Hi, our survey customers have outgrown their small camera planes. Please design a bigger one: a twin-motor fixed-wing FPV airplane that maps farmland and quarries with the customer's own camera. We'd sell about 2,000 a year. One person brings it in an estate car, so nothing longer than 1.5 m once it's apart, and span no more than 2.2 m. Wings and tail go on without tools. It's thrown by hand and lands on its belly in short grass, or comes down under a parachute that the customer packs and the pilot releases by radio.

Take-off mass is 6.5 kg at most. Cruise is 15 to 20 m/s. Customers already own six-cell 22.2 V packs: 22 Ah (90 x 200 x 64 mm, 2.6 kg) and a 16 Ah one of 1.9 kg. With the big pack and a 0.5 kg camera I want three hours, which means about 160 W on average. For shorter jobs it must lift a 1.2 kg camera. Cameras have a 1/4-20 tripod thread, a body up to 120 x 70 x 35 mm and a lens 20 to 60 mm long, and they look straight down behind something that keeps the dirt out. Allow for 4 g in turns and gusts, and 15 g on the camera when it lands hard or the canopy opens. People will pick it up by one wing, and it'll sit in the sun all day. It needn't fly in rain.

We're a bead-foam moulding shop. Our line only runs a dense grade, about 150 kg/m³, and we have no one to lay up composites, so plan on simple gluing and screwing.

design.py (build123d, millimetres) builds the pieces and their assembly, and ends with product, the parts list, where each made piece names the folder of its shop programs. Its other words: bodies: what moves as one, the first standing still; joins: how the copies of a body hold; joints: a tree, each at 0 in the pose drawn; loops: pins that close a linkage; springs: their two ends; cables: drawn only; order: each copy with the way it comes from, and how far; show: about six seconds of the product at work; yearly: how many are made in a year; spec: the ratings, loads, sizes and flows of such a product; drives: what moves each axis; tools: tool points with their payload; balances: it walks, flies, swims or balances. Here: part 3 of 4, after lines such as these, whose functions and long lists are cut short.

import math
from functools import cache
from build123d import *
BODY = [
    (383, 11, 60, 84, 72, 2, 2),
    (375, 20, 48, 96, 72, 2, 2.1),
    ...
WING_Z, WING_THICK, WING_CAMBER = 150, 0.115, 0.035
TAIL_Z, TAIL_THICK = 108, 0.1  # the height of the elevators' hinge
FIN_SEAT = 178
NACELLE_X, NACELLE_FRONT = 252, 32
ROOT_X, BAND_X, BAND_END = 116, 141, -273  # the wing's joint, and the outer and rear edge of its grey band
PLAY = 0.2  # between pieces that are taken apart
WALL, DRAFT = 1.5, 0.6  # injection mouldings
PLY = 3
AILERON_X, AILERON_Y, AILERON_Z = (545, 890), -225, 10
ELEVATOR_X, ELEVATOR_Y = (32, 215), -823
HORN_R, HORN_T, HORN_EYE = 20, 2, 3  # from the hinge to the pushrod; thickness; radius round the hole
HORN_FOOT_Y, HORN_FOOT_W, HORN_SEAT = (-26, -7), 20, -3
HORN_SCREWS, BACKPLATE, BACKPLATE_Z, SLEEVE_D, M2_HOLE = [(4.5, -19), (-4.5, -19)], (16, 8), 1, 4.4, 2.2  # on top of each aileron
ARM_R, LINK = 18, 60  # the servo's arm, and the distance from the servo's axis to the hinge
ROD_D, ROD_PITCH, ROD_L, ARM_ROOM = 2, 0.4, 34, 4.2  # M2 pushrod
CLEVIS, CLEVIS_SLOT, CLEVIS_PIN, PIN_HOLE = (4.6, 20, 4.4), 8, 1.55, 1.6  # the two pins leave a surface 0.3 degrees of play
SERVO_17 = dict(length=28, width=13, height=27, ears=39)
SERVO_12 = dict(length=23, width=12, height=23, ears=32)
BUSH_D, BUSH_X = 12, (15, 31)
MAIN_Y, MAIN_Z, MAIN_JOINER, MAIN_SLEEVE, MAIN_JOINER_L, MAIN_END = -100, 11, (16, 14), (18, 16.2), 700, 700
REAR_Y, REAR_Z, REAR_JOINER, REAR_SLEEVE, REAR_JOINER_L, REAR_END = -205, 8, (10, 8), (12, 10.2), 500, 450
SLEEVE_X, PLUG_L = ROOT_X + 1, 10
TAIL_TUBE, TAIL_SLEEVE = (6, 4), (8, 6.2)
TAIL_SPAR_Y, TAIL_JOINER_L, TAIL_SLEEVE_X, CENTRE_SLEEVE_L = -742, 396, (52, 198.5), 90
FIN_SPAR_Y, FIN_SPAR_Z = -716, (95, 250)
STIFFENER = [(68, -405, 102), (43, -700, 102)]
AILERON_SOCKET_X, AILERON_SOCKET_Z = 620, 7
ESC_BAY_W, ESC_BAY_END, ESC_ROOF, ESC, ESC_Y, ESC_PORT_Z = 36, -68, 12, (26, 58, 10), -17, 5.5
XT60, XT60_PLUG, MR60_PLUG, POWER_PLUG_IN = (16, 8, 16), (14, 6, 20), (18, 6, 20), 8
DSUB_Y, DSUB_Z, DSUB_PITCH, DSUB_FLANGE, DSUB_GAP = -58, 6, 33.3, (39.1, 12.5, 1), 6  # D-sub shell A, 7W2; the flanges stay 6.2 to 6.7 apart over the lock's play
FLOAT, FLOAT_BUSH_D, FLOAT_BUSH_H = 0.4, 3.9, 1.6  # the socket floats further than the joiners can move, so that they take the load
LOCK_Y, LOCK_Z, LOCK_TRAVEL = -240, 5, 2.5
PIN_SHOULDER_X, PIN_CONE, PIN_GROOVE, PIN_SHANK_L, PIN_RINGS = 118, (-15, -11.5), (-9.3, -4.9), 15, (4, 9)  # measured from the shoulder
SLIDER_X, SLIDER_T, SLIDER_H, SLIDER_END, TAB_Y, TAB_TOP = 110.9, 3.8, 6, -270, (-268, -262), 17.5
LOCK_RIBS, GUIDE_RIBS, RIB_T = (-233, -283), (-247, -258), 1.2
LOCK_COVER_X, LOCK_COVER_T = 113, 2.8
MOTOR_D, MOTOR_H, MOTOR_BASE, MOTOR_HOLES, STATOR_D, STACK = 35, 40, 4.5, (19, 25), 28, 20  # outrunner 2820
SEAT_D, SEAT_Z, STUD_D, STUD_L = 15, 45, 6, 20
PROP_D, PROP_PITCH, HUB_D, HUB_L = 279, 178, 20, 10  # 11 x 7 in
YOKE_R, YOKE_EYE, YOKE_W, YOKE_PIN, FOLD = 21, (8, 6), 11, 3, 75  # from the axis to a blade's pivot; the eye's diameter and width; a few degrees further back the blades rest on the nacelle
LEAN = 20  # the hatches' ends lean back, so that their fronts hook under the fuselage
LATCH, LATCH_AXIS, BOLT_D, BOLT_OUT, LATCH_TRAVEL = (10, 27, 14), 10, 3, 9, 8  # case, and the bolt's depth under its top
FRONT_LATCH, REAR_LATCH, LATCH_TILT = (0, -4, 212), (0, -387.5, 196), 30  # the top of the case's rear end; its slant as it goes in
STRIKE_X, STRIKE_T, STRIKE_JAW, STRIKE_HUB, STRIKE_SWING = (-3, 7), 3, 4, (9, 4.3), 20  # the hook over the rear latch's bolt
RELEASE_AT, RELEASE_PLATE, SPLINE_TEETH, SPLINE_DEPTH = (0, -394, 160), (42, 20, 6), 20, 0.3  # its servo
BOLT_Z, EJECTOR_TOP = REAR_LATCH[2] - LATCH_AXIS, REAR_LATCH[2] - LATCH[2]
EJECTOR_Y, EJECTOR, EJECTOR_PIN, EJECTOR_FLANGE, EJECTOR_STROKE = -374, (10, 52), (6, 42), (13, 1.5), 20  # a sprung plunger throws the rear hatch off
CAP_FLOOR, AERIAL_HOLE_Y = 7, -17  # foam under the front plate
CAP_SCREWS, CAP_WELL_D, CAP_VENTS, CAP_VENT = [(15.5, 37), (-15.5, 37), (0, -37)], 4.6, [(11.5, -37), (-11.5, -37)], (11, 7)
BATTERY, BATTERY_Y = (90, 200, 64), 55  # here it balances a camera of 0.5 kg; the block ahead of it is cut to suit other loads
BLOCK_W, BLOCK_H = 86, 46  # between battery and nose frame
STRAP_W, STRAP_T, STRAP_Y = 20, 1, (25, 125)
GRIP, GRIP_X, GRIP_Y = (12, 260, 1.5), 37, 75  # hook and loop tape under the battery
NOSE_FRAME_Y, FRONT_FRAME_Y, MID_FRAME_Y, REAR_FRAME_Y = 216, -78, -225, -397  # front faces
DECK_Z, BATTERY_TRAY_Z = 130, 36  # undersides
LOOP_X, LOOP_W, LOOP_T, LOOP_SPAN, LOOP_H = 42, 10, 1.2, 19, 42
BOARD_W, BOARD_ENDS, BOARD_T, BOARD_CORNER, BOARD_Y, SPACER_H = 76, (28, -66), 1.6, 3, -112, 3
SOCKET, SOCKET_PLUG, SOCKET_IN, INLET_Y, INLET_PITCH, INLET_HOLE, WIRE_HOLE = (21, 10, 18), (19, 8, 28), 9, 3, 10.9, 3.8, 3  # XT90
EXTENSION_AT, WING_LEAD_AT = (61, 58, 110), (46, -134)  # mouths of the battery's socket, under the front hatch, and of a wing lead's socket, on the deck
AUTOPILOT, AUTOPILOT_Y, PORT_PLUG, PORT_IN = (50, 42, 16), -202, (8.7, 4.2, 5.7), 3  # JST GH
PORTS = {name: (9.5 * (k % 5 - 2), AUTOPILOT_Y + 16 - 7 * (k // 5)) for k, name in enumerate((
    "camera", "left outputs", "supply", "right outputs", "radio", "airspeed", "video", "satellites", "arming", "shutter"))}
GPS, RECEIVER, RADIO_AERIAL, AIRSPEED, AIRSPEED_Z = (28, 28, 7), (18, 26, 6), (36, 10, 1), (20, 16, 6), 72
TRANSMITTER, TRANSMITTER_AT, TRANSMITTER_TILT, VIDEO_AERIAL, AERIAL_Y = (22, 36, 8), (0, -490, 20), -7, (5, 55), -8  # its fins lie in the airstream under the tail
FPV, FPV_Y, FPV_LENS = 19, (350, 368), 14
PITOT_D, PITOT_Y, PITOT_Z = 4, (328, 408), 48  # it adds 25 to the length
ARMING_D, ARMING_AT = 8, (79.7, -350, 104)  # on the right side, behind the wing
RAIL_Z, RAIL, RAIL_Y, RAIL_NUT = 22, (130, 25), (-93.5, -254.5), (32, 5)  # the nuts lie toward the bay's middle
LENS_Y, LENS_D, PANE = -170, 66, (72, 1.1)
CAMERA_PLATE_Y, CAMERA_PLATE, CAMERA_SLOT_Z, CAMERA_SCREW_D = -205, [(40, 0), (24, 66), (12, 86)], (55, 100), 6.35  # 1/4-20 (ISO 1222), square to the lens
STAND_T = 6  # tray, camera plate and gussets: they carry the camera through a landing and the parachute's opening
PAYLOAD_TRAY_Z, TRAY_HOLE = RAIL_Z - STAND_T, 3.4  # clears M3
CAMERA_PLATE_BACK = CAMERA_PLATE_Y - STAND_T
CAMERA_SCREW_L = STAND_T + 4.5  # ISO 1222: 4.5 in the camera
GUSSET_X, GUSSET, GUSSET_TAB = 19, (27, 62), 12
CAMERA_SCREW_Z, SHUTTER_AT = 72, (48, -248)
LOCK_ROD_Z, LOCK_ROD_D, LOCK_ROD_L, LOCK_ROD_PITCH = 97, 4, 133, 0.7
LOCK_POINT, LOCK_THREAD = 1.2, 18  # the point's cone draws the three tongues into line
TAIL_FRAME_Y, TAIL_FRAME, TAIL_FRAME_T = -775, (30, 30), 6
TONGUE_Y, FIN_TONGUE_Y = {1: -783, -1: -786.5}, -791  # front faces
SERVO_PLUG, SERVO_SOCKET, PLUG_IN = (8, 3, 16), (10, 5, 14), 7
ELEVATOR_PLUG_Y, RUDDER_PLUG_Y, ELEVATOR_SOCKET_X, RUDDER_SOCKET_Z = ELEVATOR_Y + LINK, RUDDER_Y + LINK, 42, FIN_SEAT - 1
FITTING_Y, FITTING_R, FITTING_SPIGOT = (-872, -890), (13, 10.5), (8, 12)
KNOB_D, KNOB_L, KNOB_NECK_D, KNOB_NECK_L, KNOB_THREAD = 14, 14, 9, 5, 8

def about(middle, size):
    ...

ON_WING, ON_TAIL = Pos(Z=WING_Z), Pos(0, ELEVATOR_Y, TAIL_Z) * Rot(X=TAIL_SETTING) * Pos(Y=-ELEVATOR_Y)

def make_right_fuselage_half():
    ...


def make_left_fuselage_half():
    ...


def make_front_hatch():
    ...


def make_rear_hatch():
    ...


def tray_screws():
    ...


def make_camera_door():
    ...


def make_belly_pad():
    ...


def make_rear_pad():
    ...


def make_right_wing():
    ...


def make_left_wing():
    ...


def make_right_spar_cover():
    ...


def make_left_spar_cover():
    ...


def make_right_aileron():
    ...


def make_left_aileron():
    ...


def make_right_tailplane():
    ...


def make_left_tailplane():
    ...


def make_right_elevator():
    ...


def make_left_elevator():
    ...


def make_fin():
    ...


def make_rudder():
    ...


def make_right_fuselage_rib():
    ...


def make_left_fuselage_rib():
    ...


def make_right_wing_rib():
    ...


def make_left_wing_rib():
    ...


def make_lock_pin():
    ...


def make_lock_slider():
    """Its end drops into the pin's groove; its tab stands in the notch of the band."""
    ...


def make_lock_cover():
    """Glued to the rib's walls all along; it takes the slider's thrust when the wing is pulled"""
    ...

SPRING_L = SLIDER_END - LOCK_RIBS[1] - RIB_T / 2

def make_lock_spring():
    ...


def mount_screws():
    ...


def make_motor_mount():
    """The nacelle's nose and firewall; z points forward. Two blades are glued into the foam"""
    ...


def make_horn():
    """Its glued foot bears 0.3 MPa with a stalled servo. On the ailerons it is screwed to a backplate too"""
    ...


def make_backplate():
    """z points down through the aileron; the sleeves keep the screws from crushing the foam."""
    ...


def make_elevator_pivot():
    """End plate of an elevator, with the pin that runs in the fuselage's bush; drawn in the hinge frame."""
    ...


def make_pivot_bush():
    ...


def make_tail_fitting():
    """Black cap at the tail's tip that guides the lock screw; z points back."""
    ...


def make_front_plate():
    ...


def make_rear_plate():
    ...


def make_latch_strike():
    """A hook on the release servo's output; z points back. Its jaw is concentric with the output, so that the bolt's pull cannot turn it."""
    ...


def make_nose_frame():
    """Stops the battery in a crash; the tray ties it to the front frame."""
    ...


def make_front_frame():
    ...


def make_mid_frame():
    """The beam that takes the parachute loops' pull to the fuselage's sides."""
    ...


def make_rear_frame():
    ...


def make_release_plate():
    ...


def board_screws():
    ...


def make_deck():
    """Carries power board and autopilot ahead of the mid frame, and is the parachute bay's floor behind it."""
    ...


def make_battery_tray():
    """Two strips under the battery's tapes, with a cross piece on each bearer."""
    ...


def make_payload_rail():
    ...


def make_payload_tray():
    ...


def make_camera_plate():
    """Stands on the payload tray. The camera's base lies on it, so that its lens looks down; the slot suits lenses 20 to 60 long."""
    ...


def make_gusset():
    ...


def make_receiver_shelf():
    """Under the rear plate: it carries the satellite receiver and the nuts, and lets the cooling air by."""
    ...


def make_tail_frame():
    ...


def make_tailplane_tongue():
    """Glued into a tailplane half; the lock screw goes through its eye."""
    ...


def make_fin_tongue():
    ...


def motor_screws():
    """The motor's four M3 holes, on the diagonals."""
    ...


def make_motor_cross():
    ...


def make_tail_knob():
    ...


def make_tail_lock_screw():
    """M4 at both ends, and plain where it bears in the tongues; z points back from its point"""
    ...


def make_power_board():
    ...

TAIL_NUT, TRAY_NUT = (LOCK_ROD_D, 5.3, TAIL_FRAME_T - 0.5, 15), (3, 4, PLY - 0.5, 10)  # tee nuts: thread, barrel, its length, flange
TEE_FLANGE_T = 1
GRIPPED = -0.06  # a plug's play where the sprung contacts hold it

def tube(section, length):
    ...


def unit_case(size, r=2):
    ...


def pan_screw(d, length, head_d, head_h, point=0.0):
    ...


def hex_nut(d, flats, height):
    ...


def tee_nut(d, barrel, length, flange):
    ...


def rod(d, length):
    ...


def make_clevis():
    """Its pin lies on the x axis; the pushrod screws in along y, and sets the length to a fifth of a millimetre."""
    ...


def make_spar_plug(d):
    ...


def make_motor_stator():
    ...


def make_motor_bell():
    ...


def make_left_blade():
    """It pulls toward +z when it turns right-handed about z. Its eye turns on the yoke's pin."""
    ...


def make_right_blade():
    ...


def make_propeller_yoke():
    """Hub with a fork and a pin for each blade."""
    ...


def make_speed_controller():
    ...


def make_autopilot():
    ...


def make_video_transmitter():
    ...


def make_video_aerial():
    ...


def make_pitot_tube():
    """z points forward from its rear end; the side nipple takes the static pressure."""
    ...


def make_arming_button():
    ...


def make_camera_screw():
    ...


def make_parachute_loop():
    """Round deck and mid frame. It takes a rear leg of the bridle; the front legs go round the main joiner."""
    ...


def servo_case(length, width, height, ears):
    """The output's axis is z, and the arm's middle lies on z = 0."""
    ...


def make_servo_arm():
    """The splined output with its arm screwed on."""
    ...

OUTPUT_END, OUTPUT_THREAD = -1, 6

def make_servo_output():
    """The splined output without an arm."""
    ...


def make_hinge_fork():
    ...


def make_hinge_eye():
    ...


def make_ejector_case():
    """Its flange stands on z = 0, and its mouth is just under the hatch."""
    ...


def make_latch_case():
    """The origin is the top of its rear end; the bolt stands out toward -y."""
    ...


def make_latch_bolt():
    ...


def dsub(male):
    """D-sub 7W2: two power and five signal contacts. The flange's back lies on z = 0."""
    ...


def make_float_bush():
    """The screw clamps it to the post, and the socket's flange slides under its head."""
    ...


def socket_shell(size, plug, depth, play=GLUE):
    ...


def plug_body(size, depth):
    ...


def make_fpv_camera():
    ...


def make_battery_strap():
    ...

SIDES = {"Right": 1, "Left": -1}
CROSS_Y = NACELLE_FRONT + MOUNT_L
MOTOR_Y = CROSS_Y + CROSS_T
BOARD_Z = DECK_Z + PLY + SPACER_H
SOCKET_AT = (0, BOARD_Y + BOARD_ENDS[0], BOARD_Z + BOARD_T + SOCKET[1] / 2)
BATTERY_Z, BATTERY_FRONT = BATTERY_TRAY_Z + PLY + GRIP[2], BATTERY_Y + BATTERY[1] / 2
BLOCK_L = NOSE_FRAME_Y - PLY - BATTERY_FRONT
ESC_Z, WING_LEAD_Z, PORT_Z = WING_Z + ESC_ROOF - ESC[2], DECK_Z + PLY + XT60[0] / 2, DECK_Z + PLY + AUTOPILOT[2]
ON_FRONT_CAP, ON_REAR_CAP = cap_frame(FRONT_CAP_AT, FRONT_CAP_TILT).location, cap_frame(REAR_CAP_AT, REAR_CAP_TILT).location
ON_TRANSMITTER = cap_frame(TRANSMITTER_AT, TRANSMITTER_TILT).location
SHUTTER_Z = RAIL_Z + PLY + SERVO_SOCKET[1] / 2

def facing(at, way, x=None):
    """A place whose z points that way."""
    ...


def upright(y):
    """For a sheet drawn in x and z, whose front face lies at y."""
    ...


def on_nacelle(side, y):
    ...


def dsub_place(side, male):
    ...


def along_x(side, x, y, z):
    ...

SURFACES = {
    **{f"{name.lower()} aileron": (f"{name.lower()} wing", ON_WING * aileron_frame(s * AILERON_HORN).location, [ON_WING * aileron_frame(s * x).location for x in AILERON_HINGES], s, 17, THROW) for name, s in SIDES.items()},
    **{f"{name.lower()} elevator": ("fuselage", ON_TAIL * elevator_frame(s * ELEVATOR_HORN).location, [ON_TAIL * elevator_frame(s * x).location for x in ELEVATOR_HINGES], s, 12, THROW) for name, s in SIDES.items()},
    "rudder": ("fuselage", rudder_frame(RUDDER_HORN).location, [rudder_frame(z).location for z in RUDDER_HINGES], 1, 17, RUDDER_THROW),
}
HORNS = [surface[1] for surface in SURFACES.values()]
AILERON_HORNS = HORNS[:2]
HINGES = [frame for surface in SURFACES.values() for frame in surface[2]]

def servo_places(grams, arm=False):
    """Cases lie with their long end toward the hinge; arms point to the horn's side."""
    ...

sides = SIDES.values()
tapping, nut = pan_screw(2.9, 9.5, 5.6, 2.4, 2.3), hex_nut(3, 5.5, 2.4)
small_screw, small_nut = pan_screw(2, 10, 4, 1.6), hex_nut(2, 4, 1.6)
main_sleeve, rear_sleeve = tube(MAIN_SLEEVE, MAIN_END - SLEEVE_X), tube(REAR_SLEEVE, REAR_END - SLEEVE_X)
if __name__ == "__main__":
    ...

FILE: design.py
    tail_sleeve, centre_sleeve = tube(TAIL_SLEEVE, TAIL_SLEEVE_X[1] - TAIL_SLEEVE_X[0]), tube(TAIL_SLEEVE, CENTRE_SLEEVE_L)
    stiffener_way = Vector(STIFFENER[1]) - Vector(STIFFENER[0])
    stiffener = tube(TAIL_TUBE, round(stiffener_way.length))
    main_stop, rear_stop = make_spar_plug(MAIN_SLEEVE[1]), make_spar_plug(REAR_SLEEVE[1])
    pin, slider, lock_cover, spring = make_lock_pin(), make_lock_slider(), make_lock_cover(), make_lock_spring()
    root_socket, root_plug, float_bush = dsub(False), dsub(True), make_float_bush()
    mount, cross, stator, bell, controller = make_motor_mount(), make_motor_cross(), make_motor_stator(), make_motor_bell(), make_speed_controller()
    motor_screw, board_screw = pan_screw(3, 6, 5.6, 2.4), pan_screw(3, 12, 5.6, 2.4)
    washer, prop_nut, spacer = tube((12, 6.4), 1.6), hex_nut(STUD_D, 10, 7), tube((6, 3.2), SPACER_H)
    yoke, right_blade, left_blade = make_propeller_yoke(), make_right_blade(), make_left_blade()
    horn, backplate, arm, fork, eye = make_horn(), make_backplate(), make_servo_arm(), make_hinge_fork(), make_hinge_eye()
    pushrod, clevis, clevis_pin = rod(ROD_D, ROD_L), make_clevis(), rod(CLEVIS_PIN, CLEVIS[0])
    large_servo, small_servo = servo_case(**SERVO_17), servo_case(**SERVO_12)
    pivot, bush, tongue, loop, strap = make_elevator_pivot(), make_pivot_bush(), make_tailplane_tongue(), make_parachute_loop(), make_battery_strap()
    latch_case, latch_bolt = make_latch_case(), make_latch_bolt()
    rail, tray_nut, gusset = make_payload_rail(), tee_nut(*TRAY_NUT), make_gusset()
    tail_socket, wing_socket, servo_plug = socket_shell(SERVO_SOCKET, SERVO_PLUG, PLUG_IN), socket_shell(SERVO_SOCKET, SERVO_PLUG, PLUG_IN, GRIPPED), plug_body(SERVO_PLUG, PLUG_IN)
    xt90_socket, xt90_plug = socket_shell(SOCKET, SOCKET_PLUG, SOCKET_IN, GRIPPED), plug_body(SOCKET_PLUG, SOCKET_IN)
    xt60_socket, xt60_plug, mr60_plug = socket_shell(XT60, XT60_PLUG, POWER_PLUG_IN, GRIPPED), plug_body(XT60_PLUG, POWER_PLUG_IN), plug_body(MR60_PLUG, POWER_PLUG_IN)
    port_plug, grip = plug_body(PORT_PLUG, PORT_IN), unit_case(GRIP)
    wing_plugs = [along_x(s, AILERON_SOCKET_X, AILERON_Y + LINK, WING_Z + AILERON_SOCKET_Z) for s in sides]
    tail_plugs = [*[ON_TAIL * along_x(s, ELEVATOR_SOCKET_X, ELEVATOR_PLUG_Y, 0) for s in sides], facing((0, RUDDER_PLUG_Y, RUDDER_SOCKET_Z), (0, 0, 1), (0, 1, 0))]
    supply_plugs = [facing(SOCKET_AT, (0, 1, 0)), facing(EXTENSION_AT, (0, 1, 0), (0, 0, 1))]
    wing_leads = [facing((s * WING_LEAD_AT[0], WING_LEAD_AT[1], WING_LEAD_Z), (0, -1, 0), (0, 0, 1)) for s in sides]
    release, strike = facing(RELEASE_AT, (0, 1, 0)), facing(Vector(RELEASE_AT) + Vector(0, OUTPUT_END + WALL, 0), (0, -1, 0))
    turned = {1: Location(), -1: Rot(Y=180)}
    assembly = Compound(children=[
        make_right_fuselage_half(),  # Right fuselage half-1
        make_left_fuselage_half(),  # Left fuselage half-1
        make_belly_pad(),  # Belly pad-1
        make_rear_pad(),  # Rear pad-1
        make_front_hatch(),  # Front hatch-1
        make_rear_hatch(),  # Rear hatch-1
        *[Pos(at) * latch_case for at in (FRONT_LATCH, REAR_LATCH)],  # Latch case
        *[Pos(at) * latch_bolt for at in (FRONT_LATCH, REAR_LATCH)],  # Latch bolt
        ON_FRONT_CAP * make_front_plate(),  # Front plate-1
        ON_REAR_CAP * make_rear_plate(),  # Rear plate-1
        ON_REAR_CAP * Pos(Z=-PLY) * make_receiver_shelf(),  # Receiver shelf-1
        *[ON_REAR_CAP * Pos(*at, WALL) * small_screw for at in CAP_SCREWS],  # Plate screw, nylon patch
        *[ON_REAR_CAP * Pos(*at, -PLY) * Rot(X=180) * small_nut for at in CAP_SCREWS],  # Plate nut
        strike * make_latch_strike(),  # Latch strike-1
        strike * Rot(X=180) * pan_screw(2, 6, 4, 1.6),  # Strike screw, nylon patch-1
        release * small_servo,  # Release servo-1
        release * make_servo_output(),  # Release servo output-1
        upright(REAR_FRAME_Y - PLY) * make_release_plate(),  # Release plate-1
        Pos(0, EJECTOR_Y, DECK_Z + PLY) * make_ejector_case(),  # Ejector case-1
        Pos(0, EJECTOR_Y, EJECTOR_TOP) * rod(*EJECTOR_PIN),  # Ejector pin-1
        upright(NOSE_FRAME_Y) * make_nose_frame(),  # Nose frame-1
        upright(FRONT_FRAME_Y) * make_front_frame(),  # Front frame-1
        upright(MID_FRAME_Y) * make_mid_frame(),  # Mid frame-1
        upright(REAR_FRAME_Y) * make_rear_frame(),  # Rear frame-1
        Pos(Z=DECK_Z) * make_deck(),  # Deck-1
        Pos(Z=BATTERY_TRAY_Z) * make_battery_tray(),  # Battery tray-1
        *[Pos(0, y, RAIL_Z) * Rot(Z=turn) * rail for y, turn in zip(RAIL_Y, (0, 180))],  # Payload rail
        *[Pos(*at, RAIL_Z + PLY) * tray_nut for at in tray_screws()],  # Tray nut
        *[Pos(*at, PAYLOAD_TRAY_Z) * Rot(X=180) * board_screw for at in tray_screws()],  # Tray screw
        Pos(Z=PAYLOAD_TRAY_Z) * make_payload_tray(),  # Payload tray-1
        Pos(Z=RAIL_Z) * upright(CAMERA_PLATE_Y) * make_camera_plate(),  # Camera plate-1
        *[facing((s * GUSSET_X + STAND_T / 2, CAMERA_PLATE_BACK, RAIL_Z), (-1, 0, 0), (0, -1, 0)) * gusset for s in sides],  # Gusset
        make_camera_door(),  # Camera door-1
        Pos(0, LENS_Y, PAYLOAD_TRAY_Z) * rod(*PANE),  # Camera window-1
        facing((0, CAMERA_PLATE_BACK, CAMERA_SCREW_Z), (0, -1, 0)) * make_camera_screw(),  # Camera screw-1
        facing((0, CAMERA_PLATE_Y, CAMERA_SCREW_Z), (0, 1, 0)) * tube((14, CAMERA_SCREW_D), 3),  # Camera nut-1
        facing((*SHUTTER_AT, SHUTTER_Z), (0, 1, 0)) * wing_socket,  # Shutter socket-1
        *[Pos(s * LOOP_X, MID_FRAME_Y - PLY / 2, DECK_Z) * loop for s in sides],  # Parachute loop
        *[Plane((s * STIFFENER[0][0], *STIFFENER[0][1:]), z_dir=(s * stiffener_way.X, stiffener_way.Y, 0)).location * stiffener for s in sides],  # Stiffener
        Pos(0, BOARD_Y, BOARD_Z) * make_power_board(),  # Power board-1
        *[Pos(*at, DECK_Z + PLY) * spacer for at in board_screws()],  # Board spacer
        *[Pos(*at, BOARD_Z + BOARD_T) * board_screw for at in board_screws()],  # Board screw, thread lock
        *[Pos(*at, DECK_Z) * Rot(X=180) * nut for at in board_screws()],  # Board nut
        supply_plugs[0] * xt90_socket,  # Battery socket-1
        supply_plugs[1] * xt90_socket,  # Extension socket-1
        *[at * xt90_plug for at in supply_plugs],  # Battery plug
        *[at * xt60_socket for at in wing_leads],  # Wing lead socket
        *[at * xt60_plug for at in wing_leads],  # Wing lead plug
        *[Pos(s * GRIP_X, GRIP_Y, BATTERY_TRAY_Z + PLY) * grip for s in sides],  # Battery tape
        Pos(0, BATTERY_Y, BATTERY_Z) * unit_case(BATTERY, 5),  # Battery-1
        Pos(0, BATTERY_FRONT + BLOCK_L / 2, BATTERY_Z) * unit_case((BLOCK_W, BLOCK_L, BLOCK_H)),  # Crush block-1
        *[Pos(0, y, BATTERY_TRAY_Z) * strap for y in STRAP_Y],  # Battery strap
        Pos(0, AUTOPILOT_Y, DECK_Z + PLY) * make_autopilot(),  # Autopilot-1
        *[Pos(*at, PORT_Z) * port_plug for at in PORTS.values()],  # Autopilot plug
        ON_REAR_CAP * unit_case(GPS),  # Satellite receiver-1
        ON_FRONT_CAP * Pos(Z=-CAP_FLOOR - RECEIVER[2]) * unit_case(RECEIVER),  # Radio receiver-1
        ON_FRONT_CAP * unit_case(RADIO_AERIAL),  # Radio aerial-1
        ON_TRANSMITTER * make_video_transmitter(),  # Video transmitter-1
        ON_TRANSMITTER * Pos(0, AERIAL_Y, TRANSMITTER[2]) * make_video_aerial(),  # Video aerial-1
        facing((0, FPV_Y[1], BODY[0][4]), (0, 1, 0)) * make_fpv_camera(),  # FPV camera-1
        facing((0, PITOT_Y[0], PITOT_Z), (0, 1, 0)) * make_pitot_tube(),  # Pitot tube-1
        facing((0, NOSE_FRAME_Y, AIRSPEED_Z), (0, 1, 0)) * unit_case(AIRSPEED),  # Airspeed sensor-1
        facing(ARMING_AT, (1, 0, 0)) * make_arming_button(),  # Arming button-1
        ON_WING * make_right_fuselage_rib(),  # Right fuselage rib-1
        ON_WING * make_left_fuselage_rib(),  # Left fuselage rib-1
        *[ON_WING * Pos(X=s * SLIDER_X) * slider for s in sides],  # Lock slider
        *[facing((s * SLIDER_X, SLIDER_END, WING_Z + LOCK_Z), (0, -1, 0)) * spring for s in sides],  # Lock spring
        *[ON_WING * Pos(X=s * (LOCK_COVER_X + LOCK_COVER_T / 2)) * lock_cover for s in sides],  # Lock cover
        *[dsub_place(s, False) * root_socket for s in sides],  # Root socket
        *[dsub_place(s, False) * Pos(X=x) * float_bush for s in sides for x in about(0, DSUB_PITCH)],  # Float bush
        *[dsub_place(s, True) * root_plug for s in sides],  # Root plug
        *[dsub_place(s, male) * Pos(x, 0, DSUB_FLANGE[2] if male else FLOAT_BUSH_H) * tapping for male in (False, True) for s in sides for x in about(0, DSUB_PITCH)],  # Connector screw
        along_x(1, -MAIN_JOINER_L / 2, MAIN_Y, WING_Z + MAIN_Z) * tube(MAIN_JOINER, MAIN_JOINER_L),  # Main joiner-1
        along_x(1, -REAR_JOINER_L / 2, REAR_Y, WING_Z + REAR_Z) * tube(REAR_JOINER, REAR_JOINER_L),  # Rear joiner-1
        ON_WING * make_right_wing(),  # Right wing-1
        ON_WING * make_left_wing(),  # Left wing-1
        ON_WING * make_right_spar_cover(),  # Right spar cover-1
        ON_WING * make_left_spar_cover(),  # Left spar cover-1
        ON_WING * make_right_wing_rib(),  # Right wing rib-1
        ON_WING * make_left_wing_rib(),  # Left wing rib-1
        *[along_x(s, PIN_SHOULDER_X, LOCK_Y, WING_Z + LOCK_Z) * pin for s in sides],  # Lock pin
        *[along_x(s, SLEEVE_X, MAIN_Y, WING_Z + MAIN_Z) * main_sleeve for s in sides],  # Main spar
        *[along_x(s, SLEEVE_X, REAR_Y, WING_Z + REAR_Z) * rear_sleeve for s in sides],  # Rear spar
        *[along_x(s, MAIN_JOINER_L / 2 + PLAY, MAIN_Y, WING_Z + MAIN_Z) * main_stop for s in sides],  # Main joiner stop
        *[along_x(s, REAR_JOINER_L / 2 + PLAY, REAR_Y, WING_Z + REAR_Z) * rear_stop for s in sides],  # Rear joiner stop
        *[on_nacelle(s, NACELLE_FRONT) * mount for s in sides],  # Motor mount
        *[on_nacelle(s, CROSS_Y) * cross for s in sides],  # Motor cross
        *[on_nacelle(s, MOTOR_Y) * at * tapping for s in sides for at in mount_screws().local_locations],  # Cross screw
        *[on_nacelle(s, CROSS_Y) * at * Rot(X=180) * motor_screw for s in sides for at in motor_screws()],  # Motor screw, thread lock
        *[on_nacelle(s, MOTOR_Y) * stator for s in sides],  # Motor stator
        *[on_nacelle(s, MOTOR_Y) * bell for s in sides],  # Motor bell

        on_nacelle(1, MOTOR_Y + SEAT_Z) * yoke,  # Right yoke-1
        on_nacelle(-1, MOTOR_Y + SEAT_Z) * yoke,  # Left yoke-1
        *[on_nacelle(1, MOTOR_Y + SEAT_Z) * Rot(Z=turn) * right_blade for turn in (0, 180)],  # Right blade
        *[on_nacelle(-1, MOTOR_Y + SEAT_Z) * Rot(Z=turn) * left_blade for turn in (0, 180)],  # Left blade
        *[on_nacelle(s, MOTOR_Y + SEAT_Z + HUB_L) * washer for s in sides],  # Propeller washer
        *[on_nacelle(s, MOTOR_Y + SEAT_Z + HUB_L + 1.6) * prop_nut for s in sides],  # Propeller nut
        *[Pos(s * NACELLE_X, ESC_Y, ESC_Z) * controller for s in sides],  # Speed controller
        *[facing((s * NACELLE_X, ESC_Y + ESC[1] / 2, ESC_Z + ESC_PORT_Z), (0, 1, 0)) * mr60_plug for s in sides],  # Motor plug
        *[facing((s * NACELLE_X, ESC_Y - ESC[1] / 2, ESC_Z + ESC_PORT_Z), (0, -1, 0)) * xt60_plug for s in sides],  # Controller plug
        ON_WING * make_right_aileron(),  # Right aileron-1
        ON_WING * make_left_aileron(),  # Left aileron-1
        ON_TAIL * make_right_tailplane(),  # Right tailplane-1
        ON_TAIL * make_left_tailplane(),  # Left tailplane-1
        ON_TAIL * make_right_elevator(),  # Right elevator-1
        ON_TAIL * make_left_elevator(),  # Left elevator-1
        make_fin(),  # Fin-1
        make_rudder(),  # Rudder-1
        *[ON_TAIL * Pos(s * ELEVATOR_X[0], ELEVATOR_Y) * turned[s] * pivot for s in sides],  # Elevator pivot
        *[along_x(s, BUSH_X[0], ELEVATOR_Y, TAIL_Z) * bush for s in sides],  # Pivot bush
        *[ON_TAIL * along_x(s, TAIL_SLEEVE_X[0], TAIL_SPAR_Y, 0) * tail_sleeve for s in sides],  # Tailplane spar
        ON_TAIL * along_x(1, -CENTRE_SLEEVE_L / 2, TAIL_SPAR_Y, 0) * centre_sleeve,  # Tail sleeve-1
        Pos(0, FIN_SPAR_Y, FIN_SEAT - CENTRE_SLEEVE_L) * centre_sleeve,  # Tail sleeve-2
        ON_TAIL * along_x(1, -TAIL_JOINER_L / 2, TAIL_SPAR_Y, 0) * tube(TAIL_TUBE, TAIL_JOINER_L),  # Tail joiner-1
        Pos(0, FIN_SPAR_Y, FIN_SPAR_Z[0]) * tube(TAIL_TUBE, FIN_SPAR_Z[1] - FIN_SPAR_Z[0]),  # Fin spar-1
        ON_TAIL * upright(TONGUE_Y[1]) * tongue,  # Tailplane tongue-1
        ON_TAIL * upright(TONGUE_Y[-1] - PLY) * turned[-1] * tongue,  # Tailplane tongue-2
        upright(FIN_TONGUE_Y) * make_fin_tongue(),  # Fin tongue-1
        Pos(Z=LOCK_ROD_Z) * upright(TAIL_FRAME_Y) * make_tail_frame(),  # Tail frame-1
        facing((0, TAIL_FRAME_Y, LOCK_ROD_Z), (0, 1, 0)) * tee_nut(*TAIL_NUT),  # Tee nut-1
        facing((0, FITTING_Y[0], LOCK_ROD_Z), (0, -1, 0)) * make_tail_fitting(),  # Tail fitting-1
        facing((0, FITTING_Y[1], LOCK_ROD_Z), (0, -1, 0)) * make_tail_knob(),  # Tail knob-1
        facing((0, FITTING_Y[1] - KNOB_THREAD + LOCK_ROD_L, LOCK_ROD_Z), (0, -1, 0)) * make_tail_lock_screw(),  # Tail lock screw-1
        *[at * tail_socket for at in tail_plugs],  # Tail socket
        *[at * servo_plug for at in tail_plugs],  # Tail plug
        *[at * wing_socket for at in wing_plugs],  # Aileron socket
        *[at * servo_plug for at in wing_plugs],  # Aileron plug
        *[at * fork for at in HINGES],  # Hinge fork
        *[at * eye for at in HINGES],  # Hinge eye
        *[at * horn for at in HORNS],  # Horn
        *[at * Pos(0, HORN_SCREWS[0][1], BACKPLATE_Z + WALL) * Rot(X=180) * backplate for at in AILERON_HORNS],  # Backplate
        *[at * Pos(*hole, BACKPLATE_Z + WALL) * small_screw for at in AILERON_HORNS for hole in HORN_SCREWS],  # Horn screw, nylon patch
        *[at * Pos(*hole, HORN_SEAT - HORN_T) * Rot(X=180) * small_nut for at in AILERON_HORNS for hole in HORN_SCREWS],  # Horn nut
        *[at * large_servo for at in servo_places(17)],  # Servo 17 g
        *[at * small_servo for at in servo_places(12)],  # Servo 12 g
        *[at * arm for at in servo_places(17, True)],  # Servo arm 17 g
        *[at * arm for at in servo_places(12, True)],  # Servo arm 12 g
        *[at * facing((0, (LINK + ROD_L) / 2, -HORN_R), (0, 1, 0)) * pushrod for at in HORNS],  # Pushrod
        *[at * facing((0, y, -HORN_R), (0, way, 0)) * small_nut for at in HORNS for y, way in ((CLEVIS[1], 1), (LINK - CLEVIS[1], -1))],  # Pushrod nut
        *[at * Pos(0, y, -HORN_R) * Rot(Z=turn) * clevis for at in HORNS for y, turn in ((0, 0), (LINK, 180))],  # Clevis
        *[at * along_x(1, CLEVIS[0] / 2, y, -HORN_R) * clevis_pin for at in HORNS for y in (0, LINK)],  # Clevis pin
    ])


# ---------------------------------------------------------------- the product
def made(material, finish, *names):
    return {name: {"folder": name.lower().replace(" ", "_"), "material": material, "finish": finish} for name in names}


def bought(name, material, finish, grams, **more):
    return {"bought": name, "material": material, "finish": finish, "grams": grams, **more}


def carbon(section, length):
    grams = math.pi / 4 * (section[0] ** 2 - section[1] ** 2) * length * 1.55e-3
    return bought(f"carbon fibre tube {section[0]} x {section[1]}, {length:g} long", "carbon fibre", "black plastic", round(grams, 1))


def thread(male, d, pitch, start, end):
    return {"male": male, "d": d, "pitch": pitch, "from": list(start), "to": list(end)}


def copies(name, *numbers):
    return [f"{name}-{n}" for n in numbers]


def handed(*names):
    return [f"{side} {name}" for name in names for side in SIDES]


def point(place, *at):
    return [round(v, 3) for v in (place * Pos(*at)).position]


def put(names, way=None, travel=40, **more):
    return {"put": [names] if isinstance(names, str) else names, **({"from": list(way), "travel": travel} if way else {}), **more}


def group(name, *steps):
    return {"group": name, "steps": list(steps)}


def lead(body, d, colour, *points):
    """A cable through points; each takes its direction from its neighbours."""
    ways = [(Vector(points[min(k + 1, len(points) - 1)]) - Vector(points[k])).normalized() if k == 0 else
            (Vector(points[k]) - Vector(points[k - 1])).normalized() + ((Vector(points[k + 1]) - Vector(points[k])).normalized() if k + 1 < len(points) else Vector())
            for k in range(len(points))]
    return {"d": d, "finish": f"{colour} rubber", "through": [[body, list(p), [round(v, 3) for v in w.normalized()]] for p, w in zip(points, ways)]}


FOAM, GREY, WHITE, BLACK = "#ece8e0 plastic", "#5f646c plastic", "white plastic", "black plastic"
MOTOR = "brushless outrunner motor 2820, 600 KV, 22.2 V, shaft 5 with a knurled M6 propeller adapter"
SERVO = {17: "hobby servo 17 g, metal gears, potentiometer, 5 V, 0.35 N m", 12: "hobby servo 12 g, metal gears, potentiometer, 5 V, 0.2 N m"}
RELEASE = "hobby servo 12 g without arm, metal gears, potentiometer, 5 V, 0.2 N m"
ROOT_SOCKET = "D-sub 7W2 connector, female, 40 A, with float mounting"
STALL = {17: 0.35, 12: 0.2}
X, Y, Z, BACK, BELOW = (1, 0, 0), (0, 1, 0), (0, 0, 1), (0, -1, 0), (0, 0, -1)
HATCH_WAY = (0, -round(math.sin(math.radians(LEAN)), 4), round(math.cos(math.radians(LEAN)), 4))

pieces = {
    **made("foam", FOAM, *handed("fuselage half", "wing", "spar cover", "aileron", "tailplane", "elevator"), "Front hatch", "Rear hatch", "Camera door", "Fin", "Rudder"),
    **made("foam", "dark grey plastic", "Belly pad", "Rear pad"),
    **made("ASA", GREY, *handed("fuselage rib", "wing rib"), "Front plate", "Rear plate", "Lock cover"),
    **made("acetal (POM)", BLACK, "Lock slider"),
    **made("PA6-GF30", FOAM, "Motor mount"),
    **made("ASA", FOAM, "Horn", "Backplate"),
    **made("PA6-GF30", BLACK, "Elevator pivot", "Tail fitting"),
    **made("ASA", BLACK, "Pivot bush", "Latch strike"),
    **made("plywood", "plywood", "Nose frame", "Front frame", "Mid frame", "Rear frame", "Deck", "Battery tray", "Payload rail", "Payload tray", "Camera plate", "Gusset",
           "Release plate", "Receiver shelf", "Tail frame", "Tailplane tongue", "Fin tongue"),
    **made("stainless steel 303", "stainless steel", "Lock pin"),
    **made("stainless steel 304", "stainless steel", "Lock spring", "Tail lock screw"),
    **made("aluminium 5052-H32", "black anodised", "Motor cross"),
    **made("aluminium 6061-T6", "aluminium", "Tail knob"),
    **made("FR4", "green plastic", "Power board"),
    "Main joiner": carbon(MAIN_JOINER, MAIN_JOINER_L),
    "Rear joiner": carbon(REAR_JOINER, REAR_JOINER_L),
    "Main spar": carbon(MAIN_SLEEVE, MAIN_END - SLEEVE_X),
    "Rear spar": carbon(REAR_SLEEVE, REAR_END - SLEEVE_X),
    "Tail joiner": carbon(TAIL_TUBE, TAIL_JOINER_L),
    "Tailplane spar": carbon(TAIL_SLEEVE, TAIL_SLEEVE_X[1] - TAIL_SLEEVE_X[0]),
    "Tail sleeve": carbon(TAIL_SLEEVE, CENTRE_SLEEVE_L),
    "Fin spar": carbon(TAIL_TUBE, FIN_SPAR_Z[1] - FIN_SPAR_Z[0]),
    "Stiffener": carbon(TAIL_TUBE, round(math.dist(*STIFFENER))),
    "Main joiner stop": bought("soft EVA foam plug 16 x 10", "foam", "dark grey plastic", 0.2),  # each gives 4 mm, so that a joiner never keeps a wing from latching
    "Rear joiner stop": bought("soft EVA foam plug 10 x 10", "foam", "dark grey plastic", 0.1),
    "Motor stator": bought(MOTOR, "aluminium, steel and copper", "copper", 80, threads=[thread(False, 3, 0.5, point(at, 0, 0, 0), point(at, 0, 0, MOTOR_BASE)) for at in motor_screws()]),
    "Motor bell": bought(MOTOR, "aluminium and steel", "grey anodised", 63, threads=[thread(True, STUD_D, 1, (0, 0, SEAT_Z), (0, 0, SEAT_Z + STUD_L))]),
    **{f"{side} {part}": bought(f"folding propeller 11 x 7 in, {turn}, on a 42 mm yoke for M6", material, finish, grams)
       for side, turn in (("Right", "counter-clockwise"), ("Left", "clockwise"))
       for part, material, finish, grams in (("yoke", "aluminium", "black anodised", 13), ("blade", "glass-filled nylon", "light grey plastic", 7))},
    "Propeller washer": {"bought": "ISO7089 M6"},
    "Propeller nut": {"bought": "ISO7040 M6"},
    "Speed controller": bought("brushless speed controller 40 A, 6 cells, with heat sink and sockets", "aluminium and circuit board", "black anodised", 49),
    **{f"Servo {g} g": bought(name, "glass-filled nylon", BLACK, g - 1) for g, name in SERVO.items()},
    **{f"Servo arm {g} g": bought(name, "nylon", WHITE, 1) for g, name in SERVO.items()},
    "Hinge fork": bought("pinned nylon hinge point, 30 long", "nylon", WHITE, 0.15),
    "Hinge eye": bought("pinned nylon hinge point, 30 long", "nylon", WHITE, 0.15),
    "Release servo": bought(RELEASE, "glass-filled nylon", BLACK, 11),
    "Release servo output": bought(RELEASE, "brass", "brass", 1, threads=[thread(False, 2, 0.4, (0, 0, OUTPUT_END), (0, 0, OUTPUT_END - OUTPUT_THREAD))]),
    "Strike screw, nylon patch": {"bought": "ISO7045 M2x6"},
    **{f"Ejector {part}": bought("spring-loaded plunger for flaps, 10 x 52, stroke 20, 7 N", "acetal and steel", BLACK, grams) for part, grams in (("case", 4), ("pin", 1.5))},
    "Parachute loop": bought("nylon webbing, 10 wide, 3 kN", "fabric", "black fabric", 1.2),
    "Pushrod": {"bought": f"ROD M{ROD_D}x{ROD_L}"},
    "Pushrod nut": {"bought": "ISO4032 M2"},
    "Clevis": bought("nylon clevis M2, 22 long", "nylon", WHITE, 0.3, threads=[thread(False, ROD_D, ROD_PITCH, (0, CLEVIS[1], 0), (0, CLEVIS_SLOT, 0))]),
    "Clevis pin": bought("steel pin for an M2 clevis", "steel", "zinc steel", 0.07),
    **{f"{name} screw, nylon patch": {"bought": "ISO7045 M2x10"} for name in ("Horn", "Plate")},
    **{f"{name} nut": {"bought": "ISO4032 M2"} for name in ("Horn", "Plate")},
    "Latch case": bought("spring-loaded hatch latch, 27 x 10", "nylon", BLACK, 3),
    "Latch bolt": bought("spring-loaded hatch latch, 27 x 10", "steel and nylon", BLACK, 1.3),
    "Root socket": bought(ROOT_SOCKET, "plated steel and nylon", "zinc steel", 11),
    "Float bush": bought(ROOT_SOCKET, "plated steel", "zinc steel", 0.15),
    "Root plug": bought("D-sub 7W2 connector, male, 40 A", "plated steel and nylon", "zinc steel", 10),
    "Tail socket": bought("servo connector socket, 3 pins at 2.54, keyed", "nylon", BLACK, 0.8),
    "Tail plug": bought("servo connector plug, 3 pins at 2.54, keyed", "nylon", BLACK, 0.5),
    "Aileron socket": bought("servo extension socket, 3 pins at 2.54, keyed", "nylon", BLACK, 0.8),
    "Aileron plug": bought("servo connector plug, 3 pins at 2.54, keyed", "nylon", BLACK, 0.5),
    "Battery socket": bought("XT90 connector for boards, male, 90 A", "nylon and brass", "yellow plastic", 8),
    "Battery plug": bought("XT90 connector, female, anti-spark, 90 A", "nylon and brass", "yellow plastic", 8),
    "Extension socket": bought("XT90 connector, male, 90 A", "nylon and brass", "yellow plastic", 7),
    "Wing lead socket": bought("XT60 connector, male, 60 A", "nylon and brass", "yellow plastic", 3.3),
    "Wing lead plug": bought("XT60 connector, female, 60 A", "nylon and brass", "yellow plastic", 3.3),
    "Controller plug": bought("XT60I connector with signal contacts, female, 60 A", "nylon and brass", "yellow plastic", 3.6),
    "Motor plug": bought("MR60 connector, 3 poles, male, 60 A", "nylon and brass", "yellow plastic", 3.6),
    "Autopilot plug": bought("JST GH plug, 6 pins, keyed", "nylon", WHITE, 0.15),
    "Crush block": bought("EPP foam block, 30 kg/m3, cut to length", "foam", "dark grey plastic", 7),
    "Battery": bought("lithium polymer battery pack, 6 cells, 22.2 V 22 Ah, with balance lead", "lithium polymer cells", "dark blue plastic", 2600),
    "Battery tape": bought("self-adhesive hook and loop tape, 12 wide", "fabric", "black fabric", 1.5),
    "Battery strap": bought("hook and loop strap, 20 wide", "fabric", "black fabric", 5),
    "Autopilot": bought("autopilot module with gyros, accelerometers and barometer, 5 V 1.5 W", "plastic and circuit board", BLACK, 35),
    "Satellite receiver": bought("GNSS receiver module with compass, 5 V 0.3 W", "ceramic and circuit board", BLACK, 14),
    "Radio receiver": bought("radio control receiver module with telemetry, 5 V 0.5 W", "plastic and circuit board", BLACK, 4),
    "Radio aerial": bought("flat dipole aerial 2.4 GHz with coaxial lead", "circuit board", BLACK, 1),
    "Video transmitter": bought("video transmitter module 5.8 GHz with heat sink, 5 V 2 W", "aluminium and circuit board", "black anodised", 12),
    "Video aerial": bought("sleeve dipole aerial 5.8 GHz, MMCX", "plastic and brass", BLACK, 2),
    "Pitot tube": bought("pitot-static tube 4 x 80", "aluminium", "aluminium", 2.5),
    "Airspeed sensor": bought("differential pressure sensor module, 5 V 0.03 W", "plastic and circuit board", BLACK, 3),
    "Arming button": bought("arming button module with LED, 8 mm, 5 V 0.05 W", "plastic", "red plastic", 2),
    "Camera screw": bought("knurled camera screw 1/4-20", "aluminium", "black anodised", 5, threads=[thread(True, CAMERA_SCREW_D, 1.27, (0, 0, -1), (0, 0, -CAMERA_SCREW_L))]),
    "Camera nut": bought("knurled nut 1/4-20", "aluminium", "black anodised", 1, threads=[thread(False, CAMERA_SCREW_D, 1.27, (0, 0, 0), (0, 0, 3))]),  # keeps the screw until a camera takes its place
    "Shutter socket": bought("servo extension socket, 3 pins at 2.54, keyed", "nylon", BLACK, 0.8),
    "Camera window": bought("optical glass disc 72 x 1.1, coated", "glass", "clear", 11),
    "Tray screw": {"bought": "ISO7045 M3x12"},
    "Tray nut": bought("tee nut M3 for 3 mm plywood, with a nylon locking patch", "steel", "zinc steel", 0.7, threads=[thread(False, 3, 0.5, (0, 0, TEE_FLANGE_T), (0, 0, -TRAY_NUT[2]))]),
    "FPV camera": bought("FPV camera 19 x 19, 5 V 0.6 W", "plastic and glass", BLACK, 9),
    "Connector screw": {"bought": "TAPPING 2.9x9.5"},
    "Cross screw": {"bought": "TAPPING 2.9x9.5"},
    "Motor screw, thread lock": {"bought": "ISO7045 M3x6"},
    "Board screw, thread lock": {"bought": "ISO7045 M3x12"},
    "Board nut": {"bought": "ISO4032 M3"},
    "Board spacer": bought("nylon spacer 6 x 3.2 x 3", "nylon", WHITE, 0.07),
    "Tee nut": bought("tee nut M4 for 6 mm plywood, with a nylon locking patch", "steel", "zinc steel", 1.7, threads=[thread(False, LOCK_ROD_D, LOCK_ROD_PITCH, (0, 0, TEE_FLANGE_T), (0, 0, -TAIL_NUT[2]))]),
}
pieces["Tail knob"]["threads"] = [thread(False, LOCK_ROD_D, LOCK_ROD_PITCH, (0, 0, 0), (0, 0, KNOB_L))]
pieces["Tail lock screw"]["threads"] = [thread(True, LOCK_ROD_D, LOCK_ROD_PITCH, (0, 0, a), (0, 0, b)) for a, b in ((0, LOCK_THREAD), (LOCK_ROD_L, LOCK_ROD_L - KNOB_THREAD - 2))]

bodies = {"fuselage": []}  # with fin and tailplane halves, which pull off once the tail knob is unscrewed
joints, loops, drives, springs = [], [], [], []
AUTOPILOT_PLUGS = copies("Autopilot plug", *range(1, len(PORTS) + 1))
joins = [
    ["Right fuselage half-1", "Left fuselage half-1", "glue"],
    *[[f"{name}-1", f"{half}-1", "glue"] for half in handed("fuselage half") for name in (
        "Nose frame", "Front frame", "Mid frame", "Rear frame", "Deck", "Battery tray", "Payload rail", "Tail frame", "Belly pad", "Rear pad", "Front plate", "Receiver shelf",
        "Tail fitting", "Tail sleeve", "FPV camera", "Pitot tube")],
    *[[name, f"{half}-1", "glue"] for half in handed("fuselage half") for name in ("Payload rail-2", "Tail sleeve-2", "Tail socket-3")],
    *[[name, "Right fuselage half-1", "glue"] for name in ("Arming button-1", "Extension socket-1")],
    *[["Deck-1", name, "glue"] for name in ("Front frame-1", "Mid frame-1", "Rear frame-1", "Ejector case-1", *copies("Board nut", 1, 2, 3, 4))],
    *[[name, seat, "glue"] for name, seat in (  # with double-sided tape, as are the speed controllers
        ("Autopilot-1", "Deck-1"), ("Wing lead socket-1", "Deck-1"), ("Wing lead socket-2", "Deck-1"), ("Satellite receiver-1", "Receiver shelf-1"), ("Airspeed sensor-1", "Nose frame-1"),
        ("Shutter socket-1", "Payload rail-2"),
        *[(f"{name}-1", f"{half}-1") for half in handed("fuselage half") for name in ("Radio receiver", "Radio aerial", "Video transmitter")])],
    ["Battery tray-1", "Front frame-1", "glue"], ["Battery tray-1", "Nose frame-1", "glue"], ["Payload rail-1", "Front frame-1", "glue"],
    *[[f"Tray nut-{n}", f"Payload rail-{(n + 1) // 2}", "glue"] for n in (1, 2, 3, 4)],
    *[[name, "Payload tray-1", "glue"] for name in ("Camera plate-1", "Gusset-1", "Gusset-2", "Camera door-1")],
    *[[name, "Camera plate-1", "glue"] for name in copies("Gusset", 1, 2)],
    ["Camera window-1", "Camera door-1", "glue"],
    *[[name, "Receiver shelf-1", "glue"] for name in copies("Plate nut", 1, 2, 3)],
    *[[tape, name, "glue"] for tape in copies("Battery tape", 1, 2) for name in ("Battery tray-1", "Battery-1", "Crush block-1")],  # hooks and loops part, so that the battery comes out and can be set for balance
    *[[strap, "Battery-1", "tie"] for strap in copies("Battery strap", 1, 2)],  # through the tray's slots
    *[[loop, "Deck-1", "sew"] for loop in copies("Parachute loop", 1, 2)],  # threaded through its slots, and sewn shut
    ["Release plate-1", "Rear frame-1", "glue"], ["Release servo-1", "Release plate-1", "glue"],
    ["Battery socket-1", "Power board-1", "solder"],
    *[[plug, socket, "press"] for plug, socket in (  # their sprung contacts hold them, and a hand pulls them out
        ("Battery plug-1", "Battery socket-1"), ("Battery plug-2", "Extension socket-1"), ("Video aerial-1", "Video transmitter-1"), *[(plug, "Autopilot-1") for plug in AUTOPILOT_PLUGS],
        *[(f"{name} plug-{n}", f"{name} socket-{n}") for name in ("Aileron", "Wing lead") for n in (1, 2)],
        *[(f"{name} plug-{n}", f"Speed controller-{n}") for name in ("Motor", "Controller") for n in (1, 2)])],
    ["Tee nut-1", "Tail frame-1", "glue"], ["Tail knob-1", "Tail lock screw-1", "glue"],
    *[[name, "Fin-1", "glue"] for name in ("Fin spar-1", "Fin tongue-1", "Tail plug-3")],
]

for n, (side, s) in enumerate(SIDES.items(), 1):
    wing, half, rib, tail = f"{side} wing-1", f"{side} fuselage half-1", f"{side} wing rib-1", f"{side} tailplane-1"
    low, fours = side.lower(), range(4 * n - 3, 4 * n + 1)
    bodies[f"{low} wing"] = [wing, rib, f"{side} spar cover-1", *copies("Connector screw", 2 * n + 3, 2 * n + 4), *copies("Cross screw", *fours), *copies("Motor screw, thread lock", *fours),
                             *[f"{name}-{n}" for name in ("Main spar", "Rear spar", "Main joiner stop", "Rear joiner stop", "Lock pin", "Root plug", "Motor mount", "Motor cross", "Motor stator", "Speed controller",
                                                          "Motor plug", "Controller plug", "Aileron socket", "Aileron plug")]]
    bodies[f"{low} wing lock"] = [f"Lock slider-{n}"]
    bodies[f"{low} propeller"] = [f"Motor bell-{n}", f"{side} yoke-1", f"Propeller washer-{n}", f"Propeller nut-{n}"]
    joins += [
        *[[name, half, "glue"] for name in (f"{side} fuselage rib-1", f"Stiffener-{n}", f"Pivot bush-{n}", f"Tail socket-{n}")],
        [f"Lock cover-{n}", f"{side} fuselage rib-1", "glue"],
        *[[name, wing, "glue"] for name in (rib, f"{side} spar cover-1", f"Main spar-{n}", f"Rear spar-{n}", f"Motor mount-{n}", f"Speed controller-{n}", f"Aileron socket-{n}")],
        *[[f"{name}-{n}", rib, "glue"] for name in ("Main spar", "Rear spar", "Lock pin")],
        *[[f"{name} joiner stop-{n}", f"{name} spar-{n}", "glue"] for name in ("Main", "Rear")],
        *[[f"{name}-{n}", tail, "glue"] for name in ("Tailplane spar", "Tailplane tongue", "Tail plug")],
        [f"Elevator pivot-{n}", f"{side} elevator-1", "glue"],
    ]
    joints += [
        {"name": f"{low} wing lock", "type": "slide", "on": "fuselage", "moves": f"{low} wing lock", "at": [s * SLIDER_X, GUIDE_RIBS[1], WING_Z + LOCK_Z], "axis": BACK, "range": [0, LOCK_TRAVEL]},
        {"name": f"{low} wing", "type": "slide", "on": "fuselage", "moves": f"{low} wing", "at": [s * ROOT_X, MAIN_Y, WING_Z + MAIN_Z], "axis": [s, 0, 0], "range": [0, MAIN_JOINER_L / 2 - ROOT_X + 10],
         "comes_out": True, "after": {f"{low} wing lock": LOCK_TRAVEL}, "holds_by": [f"Lock slider-{n}", f"Lock pin-{n}"]},
        {"name": f"{low} propeller", "type": "hinge", "on": f"{low} wing", "moves": f"{low} propeller", "at": [s * NACELLE_X, MOTOR_Y + MOTOR_H / 2, WING_Z], "axis": [0, -s, 0]},
    ]
    springs.append({"copy": f"Lock spring-{n}", "from": [f"{low} wing lock", [s * SLIDER_X, SLIDER_END, WING_Z + LOCK_Z]], "to": ["fuselage", [s * SLIDER_X, SLIDER_END - SPRING_L, WING_Z + LOCK_Z]]})
    drives.append({"joint": f"{low} propeller", "by": [f"Motor stator-{n}", f"Motor bell-{n}"], "rated": 0.35, "peak": 0.6, "speed": 63000})  # 0.016 N m/A at 22 and 38 A; 10,500 rpm
    for k, (place, way) in enumerate((("inner", -s), ("outer", s)), 1):  # the airstream folds the blades back once the motor is braked
        blade = f"{low} {place} blade"
        bodies[blade] = [f"{side} blade-{k}"]
        joints.append({"name": blade, "type": "hinge", "on": f"{low} propeller", "moves": blade, "at": [s * NACELLE_X + way * YOKE_R, MOTOR_Y + SEAT_Z + HUB_L / 2, WING_Z],
                       "axis": [0, 0, -way], "range": [0, FOLD]})

# A finger frees either hatch at its latch. In flight a servo swings the rear latch's strike away, and a sprung plunger throws the hatch off; the user's canopy is tied to it
for n, (name, at, lift, freed) in enumerate((("Front", FRONT_LATCH, 260, {"front latch": LATCH_TRAVEL}), ("Rear", REAR_LATCH, 150, {"parachute release": STRIKE_SWING})), 1):
    hatch, latch = f"{name.lower()} hatch", f"{name.lower()} latch"
    bodies[hatch], bodies[latch] = [f"{name} hatch-1", f"Latch case-{n}"], [f"Latch bolt-{n}"]
    joins.append([f"Latch case-{n}", f"{name} hatch-1", "glue"])
    joints += [  # an unlatched hatch only lies in its seat, and leaves it along no fixed line
        {"name": hatch, "type": "slide", "on": "fuselage", "moves": hatch, "at": list(at), "axis": HATCH_WAY, "range": [0, lift], "comes_out": True, "lifts_off": True, "after": freed,
         **({"holds_by": ["Latch bolt-2", "Latch strike-1"]} if name == "Rear" else {})},
        {"name": latch, "type": "slide", "on": hatch, "moves": latch, "at": point(Pos(at), 0, 0, -LATCH_AXIS), "axis": Y, "range": [0, LATCH_TRAVEL], "holds_by": [f"Latch bolt-{n}", f"Latch case-{n}"]},
    ]
bodies["parachute release"] = ["Release servo output-1", "Latch strike-1", "Strike screw, nylon patch-1"]
joints.append({"name": "parachute release", "type": "hinge", "on": "fuselage", "moves": "parachute release", "at": list(RELEASE_AT), "axis": Y, "range": [0, STRIKE_SWING]})
drives.append({"joint": "parachute release", "by": ["Release servo-1", "Release servo output-1"], "rated": round(STALL[12] / 3, 3), "peak": STALL[12], "speed": 460})
bodies["ejector"] = ["Ejector pin-1"]
joints.append({"name": "ejector", "type": "slide", "on": "fuselage", "moves": "ejector", "at": [0, EJECTOR_Y, EJECTOR_TOP], "axis": Z, "range": [0, EJECTOR_STROKE],
               "after": {"parachute release": STRIKE_SWING, "rear hatch": 2 * EJECTOR_STROKE}, "holds_by": ["Ejector pin-1", "Ejector case-1"]})

# Each surface: servo, arm, pushrod and horn make a four-bar linkage
linkage_steps, servo_count = {}, {17: 0, 12: 0}
for n, (name, (carrier, frame, _, hand, grams, throw)) in enumerate(SURFACES.items(), 1):
    servo_count[grams] += 1
    surface = f"{name.capitalize()}-1"
    seat = {"aileron": surface.replace("aileron", "wing"), "elevator": surface.replace("elevator", "tailplane"), "rudder": "Fin-1"}[name.split()[-1]]
    case, arm = f"Servo {grams} g-{servo_count[grams]}", f"Servo arm {grams} g-{servo_count[grams]}"
    forks, eyes, clevises, pins, nuts = (copies(kind, 2 * n - 1, 2 * n) for kind in ("Hinge fork", "Hinge eye", "Clevis", "Clevis pin", "Pushrod nut"))
    fastening = [[f"Backplate-{n}"], *(copies(kind, 2 * n - 1, 2 * n) for kind in ("Horn screw, nylon patch", "Horn nut"))] * name.endswith("aileron")
    pivots = [f"Elevator pivot-{servo_count[grams]}"] * name.endswith("elevator")
    bodies[carrier] += [case, *forks]
    bodies[name], bodies[f"{name} servo"] = [surface, f"Horn-{n}", *eyes, *pivots, *sum(fastening, [])], [arm]
    bodies[f"{name} pushrod"] = [f"Pushrod-{n}", *nuts, *clevises, *pins]
    joins += [*[[part, seat, "glue"] for part in (case, *forks)], *[[part, surface, "glue"] for part in (f"Horn-{n}", *eyes)]]
    joins += [[*pair, "press"] for pair in zip(pins, clevises)]
    axis, ahead, up = list(Plane(frame).x_dir), Plane(frame).y_dir, Plane(frame).z_dir
    joints += [
        {"name": name, "type": "hinge", "on": carrier, "moves": name, "at": point(frame, 0, 0, 0), "axis": axis, "range": [-throw, throw]},
        {"name": f"{name} servo", "type": "hinge", "on": carrier, "moves": f"{name} servo", "at": point(frame, 0, LINK, ARM_R - HORN_R), "axis": axis},
        {"name": f"{name} pushrod", "type": "hinge", "on": f"{name} servo", "moves": f"{name} pushrod", "at": point(frame, 0, LINK, -HORN_R), "axis": axis},
    ]
    loops.append({"between": [f"{name} pushrod", name], "at": point(frame, 0, 0, -HORN_R), "axis": axis})
    peak = STALL[grams] * HORN_R / ARM_R
    drives.append({"joint": name, "by": [case, arm], "rated": round(peak / 3, 3), "peak": round(peak, 3), "speed": 410})
    slots = up if name.endswith("aileron") else -up  # the side on which the hinges' slots are open
    along = Vector(axis) * hand
    linkage_steps[name] = [
        put([case, arm], -up),
        group(name, put(surface), *[put(p, -up, 20) for p in pivots], put(forks + eyes, slots, 20)),
        put(f"@{name}", slots),
        put(f"Horn-{n}", -up),
        *[put(names, way, 20) for names, way in zip(fastening, (up, up, -up))],
        group(f"{name} pushrod", put(f"Pushrod-{n}"), *[put(part, way, 15) for pair in (nuts, clevises) for part, way in zip(pair, (-ahead, ahead))]),
        put(f"@{name} pushrod", -up, 15),
        put(pins, along, 8),
    ]


def rib_steps(side, s, n):
    out = (s, 0, 0)
    return [
        group(f"{side.lower()} fuselage rib", put(f"{side} fuselage rib-1"), group(f"{side.lower()} slider", put(f"Lock slider-{n}"), put(f"Lock spring-{n}", BACK, 15)),
              put(f"@{side.lower()} slider", out, 15), put(f"Lock cover-{n}", out, 15), put([f"Root socket-{n}", *copies("Float bush", 2 * n - 1, 2 * n)], out, 25),
              put(copies("Connector screw", 2 * n - 1, 2 * n), out, 20)),
        put(f"@{side.lower()} fuselage rib", out),
        put(f"Wing lead socket-{n}", path=[[0, 0, 10], [-s * 15, 0, 0], [0, 0, 100]]),  # the root socket's leads are made up on the bench, and their plugs pass the rib's window
        put(f"Wing lead plug-{n}", BACK, POWER_PLUG_IN + 2),
        put([f"Pivot bush-{n}", f"Tail socket-{n}"], out),
    ]


def wing_steps(side, s, n):
    low, inward, fours = side.lower(), (-s, 0, 0), range(4 * n - 3, 4 * n + 1)
    return [
        group(f"{low} wing",
              put(f"{side} wing-1"),
              *[step for kind in ("Main", "Rear") for step in (
                  group(f"{low} {kind.lower()} spar", put(f"{kind} spar-{n}"), put(f"{kind} joiner stop-{n}", inward, 360)), put(f"@{low} {kind.lower()} spar", BELOW))],
              group(f"{low} wing rib", put(f"{side} wing rib-1"), put([f"Lock pin-{n}", f"Root plug-{n}"], inward), put(copies("Connector screw", 2 * n + 3, 2 * n + 4), inward, 20)),
              put(f"@{low} wing rib", inward),
              put(f"{side} spar cover-1", BELOW),
              group(f"{low} controller", put(f"Speed controller-{n}"), put(f"Controller plug-{n}", BACK, 15), put(f"Motor plug-{n}", Y, 15)),
              put(f"@{low} controller", BELOW, 60),
              put(f"Aileron socket-{n}", BELOW),
              put(f"Aileron plug-{n}", (s, 0, 0), PLUG_IN + 2),
              put(f"Motor mount-{n}", Y, 60),
              group(f"{low} motor", put([f"Motor stator-{n}", f"Motor bell-{n}"]), put(f"Motor cross-{n}", BACK, 10), put(copies("Motor screw, thread lock", *fours), BACK, 15)),
              put(f"@{low} motor", Y, 20),
              put(copies("Cross screw", *fours), Y, 60),
              *linkage_steps[f"{low} aileron"]),
        put(f"@{low} wing", (s, 0, 0), MAIN_JOINER_L / 2, aside={f"Lock slider-{n}": [0, -LOCK_TRAVEL, 0]}),
    ]


def tailplane_steps(side, s, n):
    low = side.lower()
    return [
        group(f"{low} tailplane", put(f"{side} tailplane-1"), put([f"Tailplane spar-{n}", f"Tailplane tongue-{n}", f"Tail plug-{n}"], -Plane(ON_TAIL).z_dir), *linkage_steps[f"{low} elevator"]),
        put(f"@{low} tailplane", (s, 0, 0), TAIL_JOINER_L / 2 + 20),
    ]


def for_both(steps):
    return [step for n, (side, s) in enumerate(SIDES.items(), 1) for step in steps(side, s, n)]


order = [
    put("Left fuselage half-1"),
    *[group(f"rail {n}", put(f"Payload rail-{n}"), put(copies("Tray nut", 2 * n - 1, 2 * n), Z, 10)) for n in (1, 2)],
    group("rear frame",
          put("Rear frame-1"), put("Release plate-1", BACK, 10), put(["Release servo-1", "Release servo output-1"], BACK, 30), put("Latch strike-1", Y, 10), put("Strike screw, nylon patch-1", Y, 15)),
    group("centre frame",
          put("Deck-1"), put(["Ejector case-1", "Ejector pin-1"], Z, 15), put(copies("Board spacer", 1, 2, 3, 4), Z, 10),
          group("power board", put("Power board-1"), put("Battery socket-1", Z, 15)), put("@power board", Z, 20),
          put(copies("Board screw, thread lock", 1, 2, 3, 4), Z, 20), put(copies("Board nut", 1, 2, 3, 4), BELOW, 10), put("Autopilot-1", Z),
          put("Mid frame-1", Z), put(copies("Parachute loop", 1, 2), in_place="threaded"), put("Front frame-1", Y), put("@rear frame", BACK), put("Battery plug-1", Y, 15),
          put("Battery tray-1", Y), put("Nose frame-1", Y), put("Airspeed sensor-1", Y), put("@rail 1", BACK, 20), put(copies("Battery tape", 1, 2), Z)),
    group("tail frame", put("Tail frame-1"), put("Tee nut-1", Y, 10)),
    put(["Stiffener-2", "FPV camera-1", "Pitot tube-1", "Radio receiver-1", "Tail sleeve-2", "Tail socket-3"], X, 100),
    put("@tail frame", X, 60),
    put("@rail 2", X, 120),
    put("Shutter socket-1", Z, 10),
    put("@centre frame", X, 120),
    group("right half", put("Right fuselage half-1"), put(["Stiffener-1", "Extension socket-1"], (-1, 0, 0), 100), put("Arming button-1", X, 20)),
    put("@right half", X, 120),
    put("Tail sleeve-1", X, 120),
    put("Tail fitting-1", BACK, 50),
    put(["Belly pad-1", "Rear pad-1"], BELOW),
    group("video", put("Video transmitter-1"), put("Video aerial-1", Plane(ON_TRANSMITTER).z_dir, 10)),
    put("@video", -Plane(ON_TRANSMITTER).z_dir, 80),
    put(["Radio aerial-1", *AUTOPILOT_PLUGS], Z, 20),
    group("shelf", put("Receiver shelf-1"), put(copies("Plate nut", 1, 2, 3), -Plane(ON_REAR_CAP).z_dir, 10), put("Satellite receiver-1", Plane(ON_REAR_CAP).z_dir)),
    *[put(names, Plane(ON_REAR_CAP).z_dir) for names in ("@shelf", "Rear plate-1", copies("Plate screw, nylon patch", 1, 2, 3))],
    *for_both(rib_steps),
    put("Tail joiner-1", X, TAIL_JOINER_L),
    *for_both(tailplane_steps),
    group("fin", put("Fin-1"), put(["Fin spar-1", "Fin tongue-1", "Tail plug-3"], X), *linkage_steps["rudder"]),
    put("@fin", Z, 120),
    group("tail lock", put("Tail knob-1"), put("Tail lock screw-1", Y, 15)),
    put("@tail lock", BACK, LOCK_ROD_L + 10),
    put(["Main joiner-1", "Rear joiner-1"], X, MAIN_JOINER_L),
    *for_both(wing_steps),
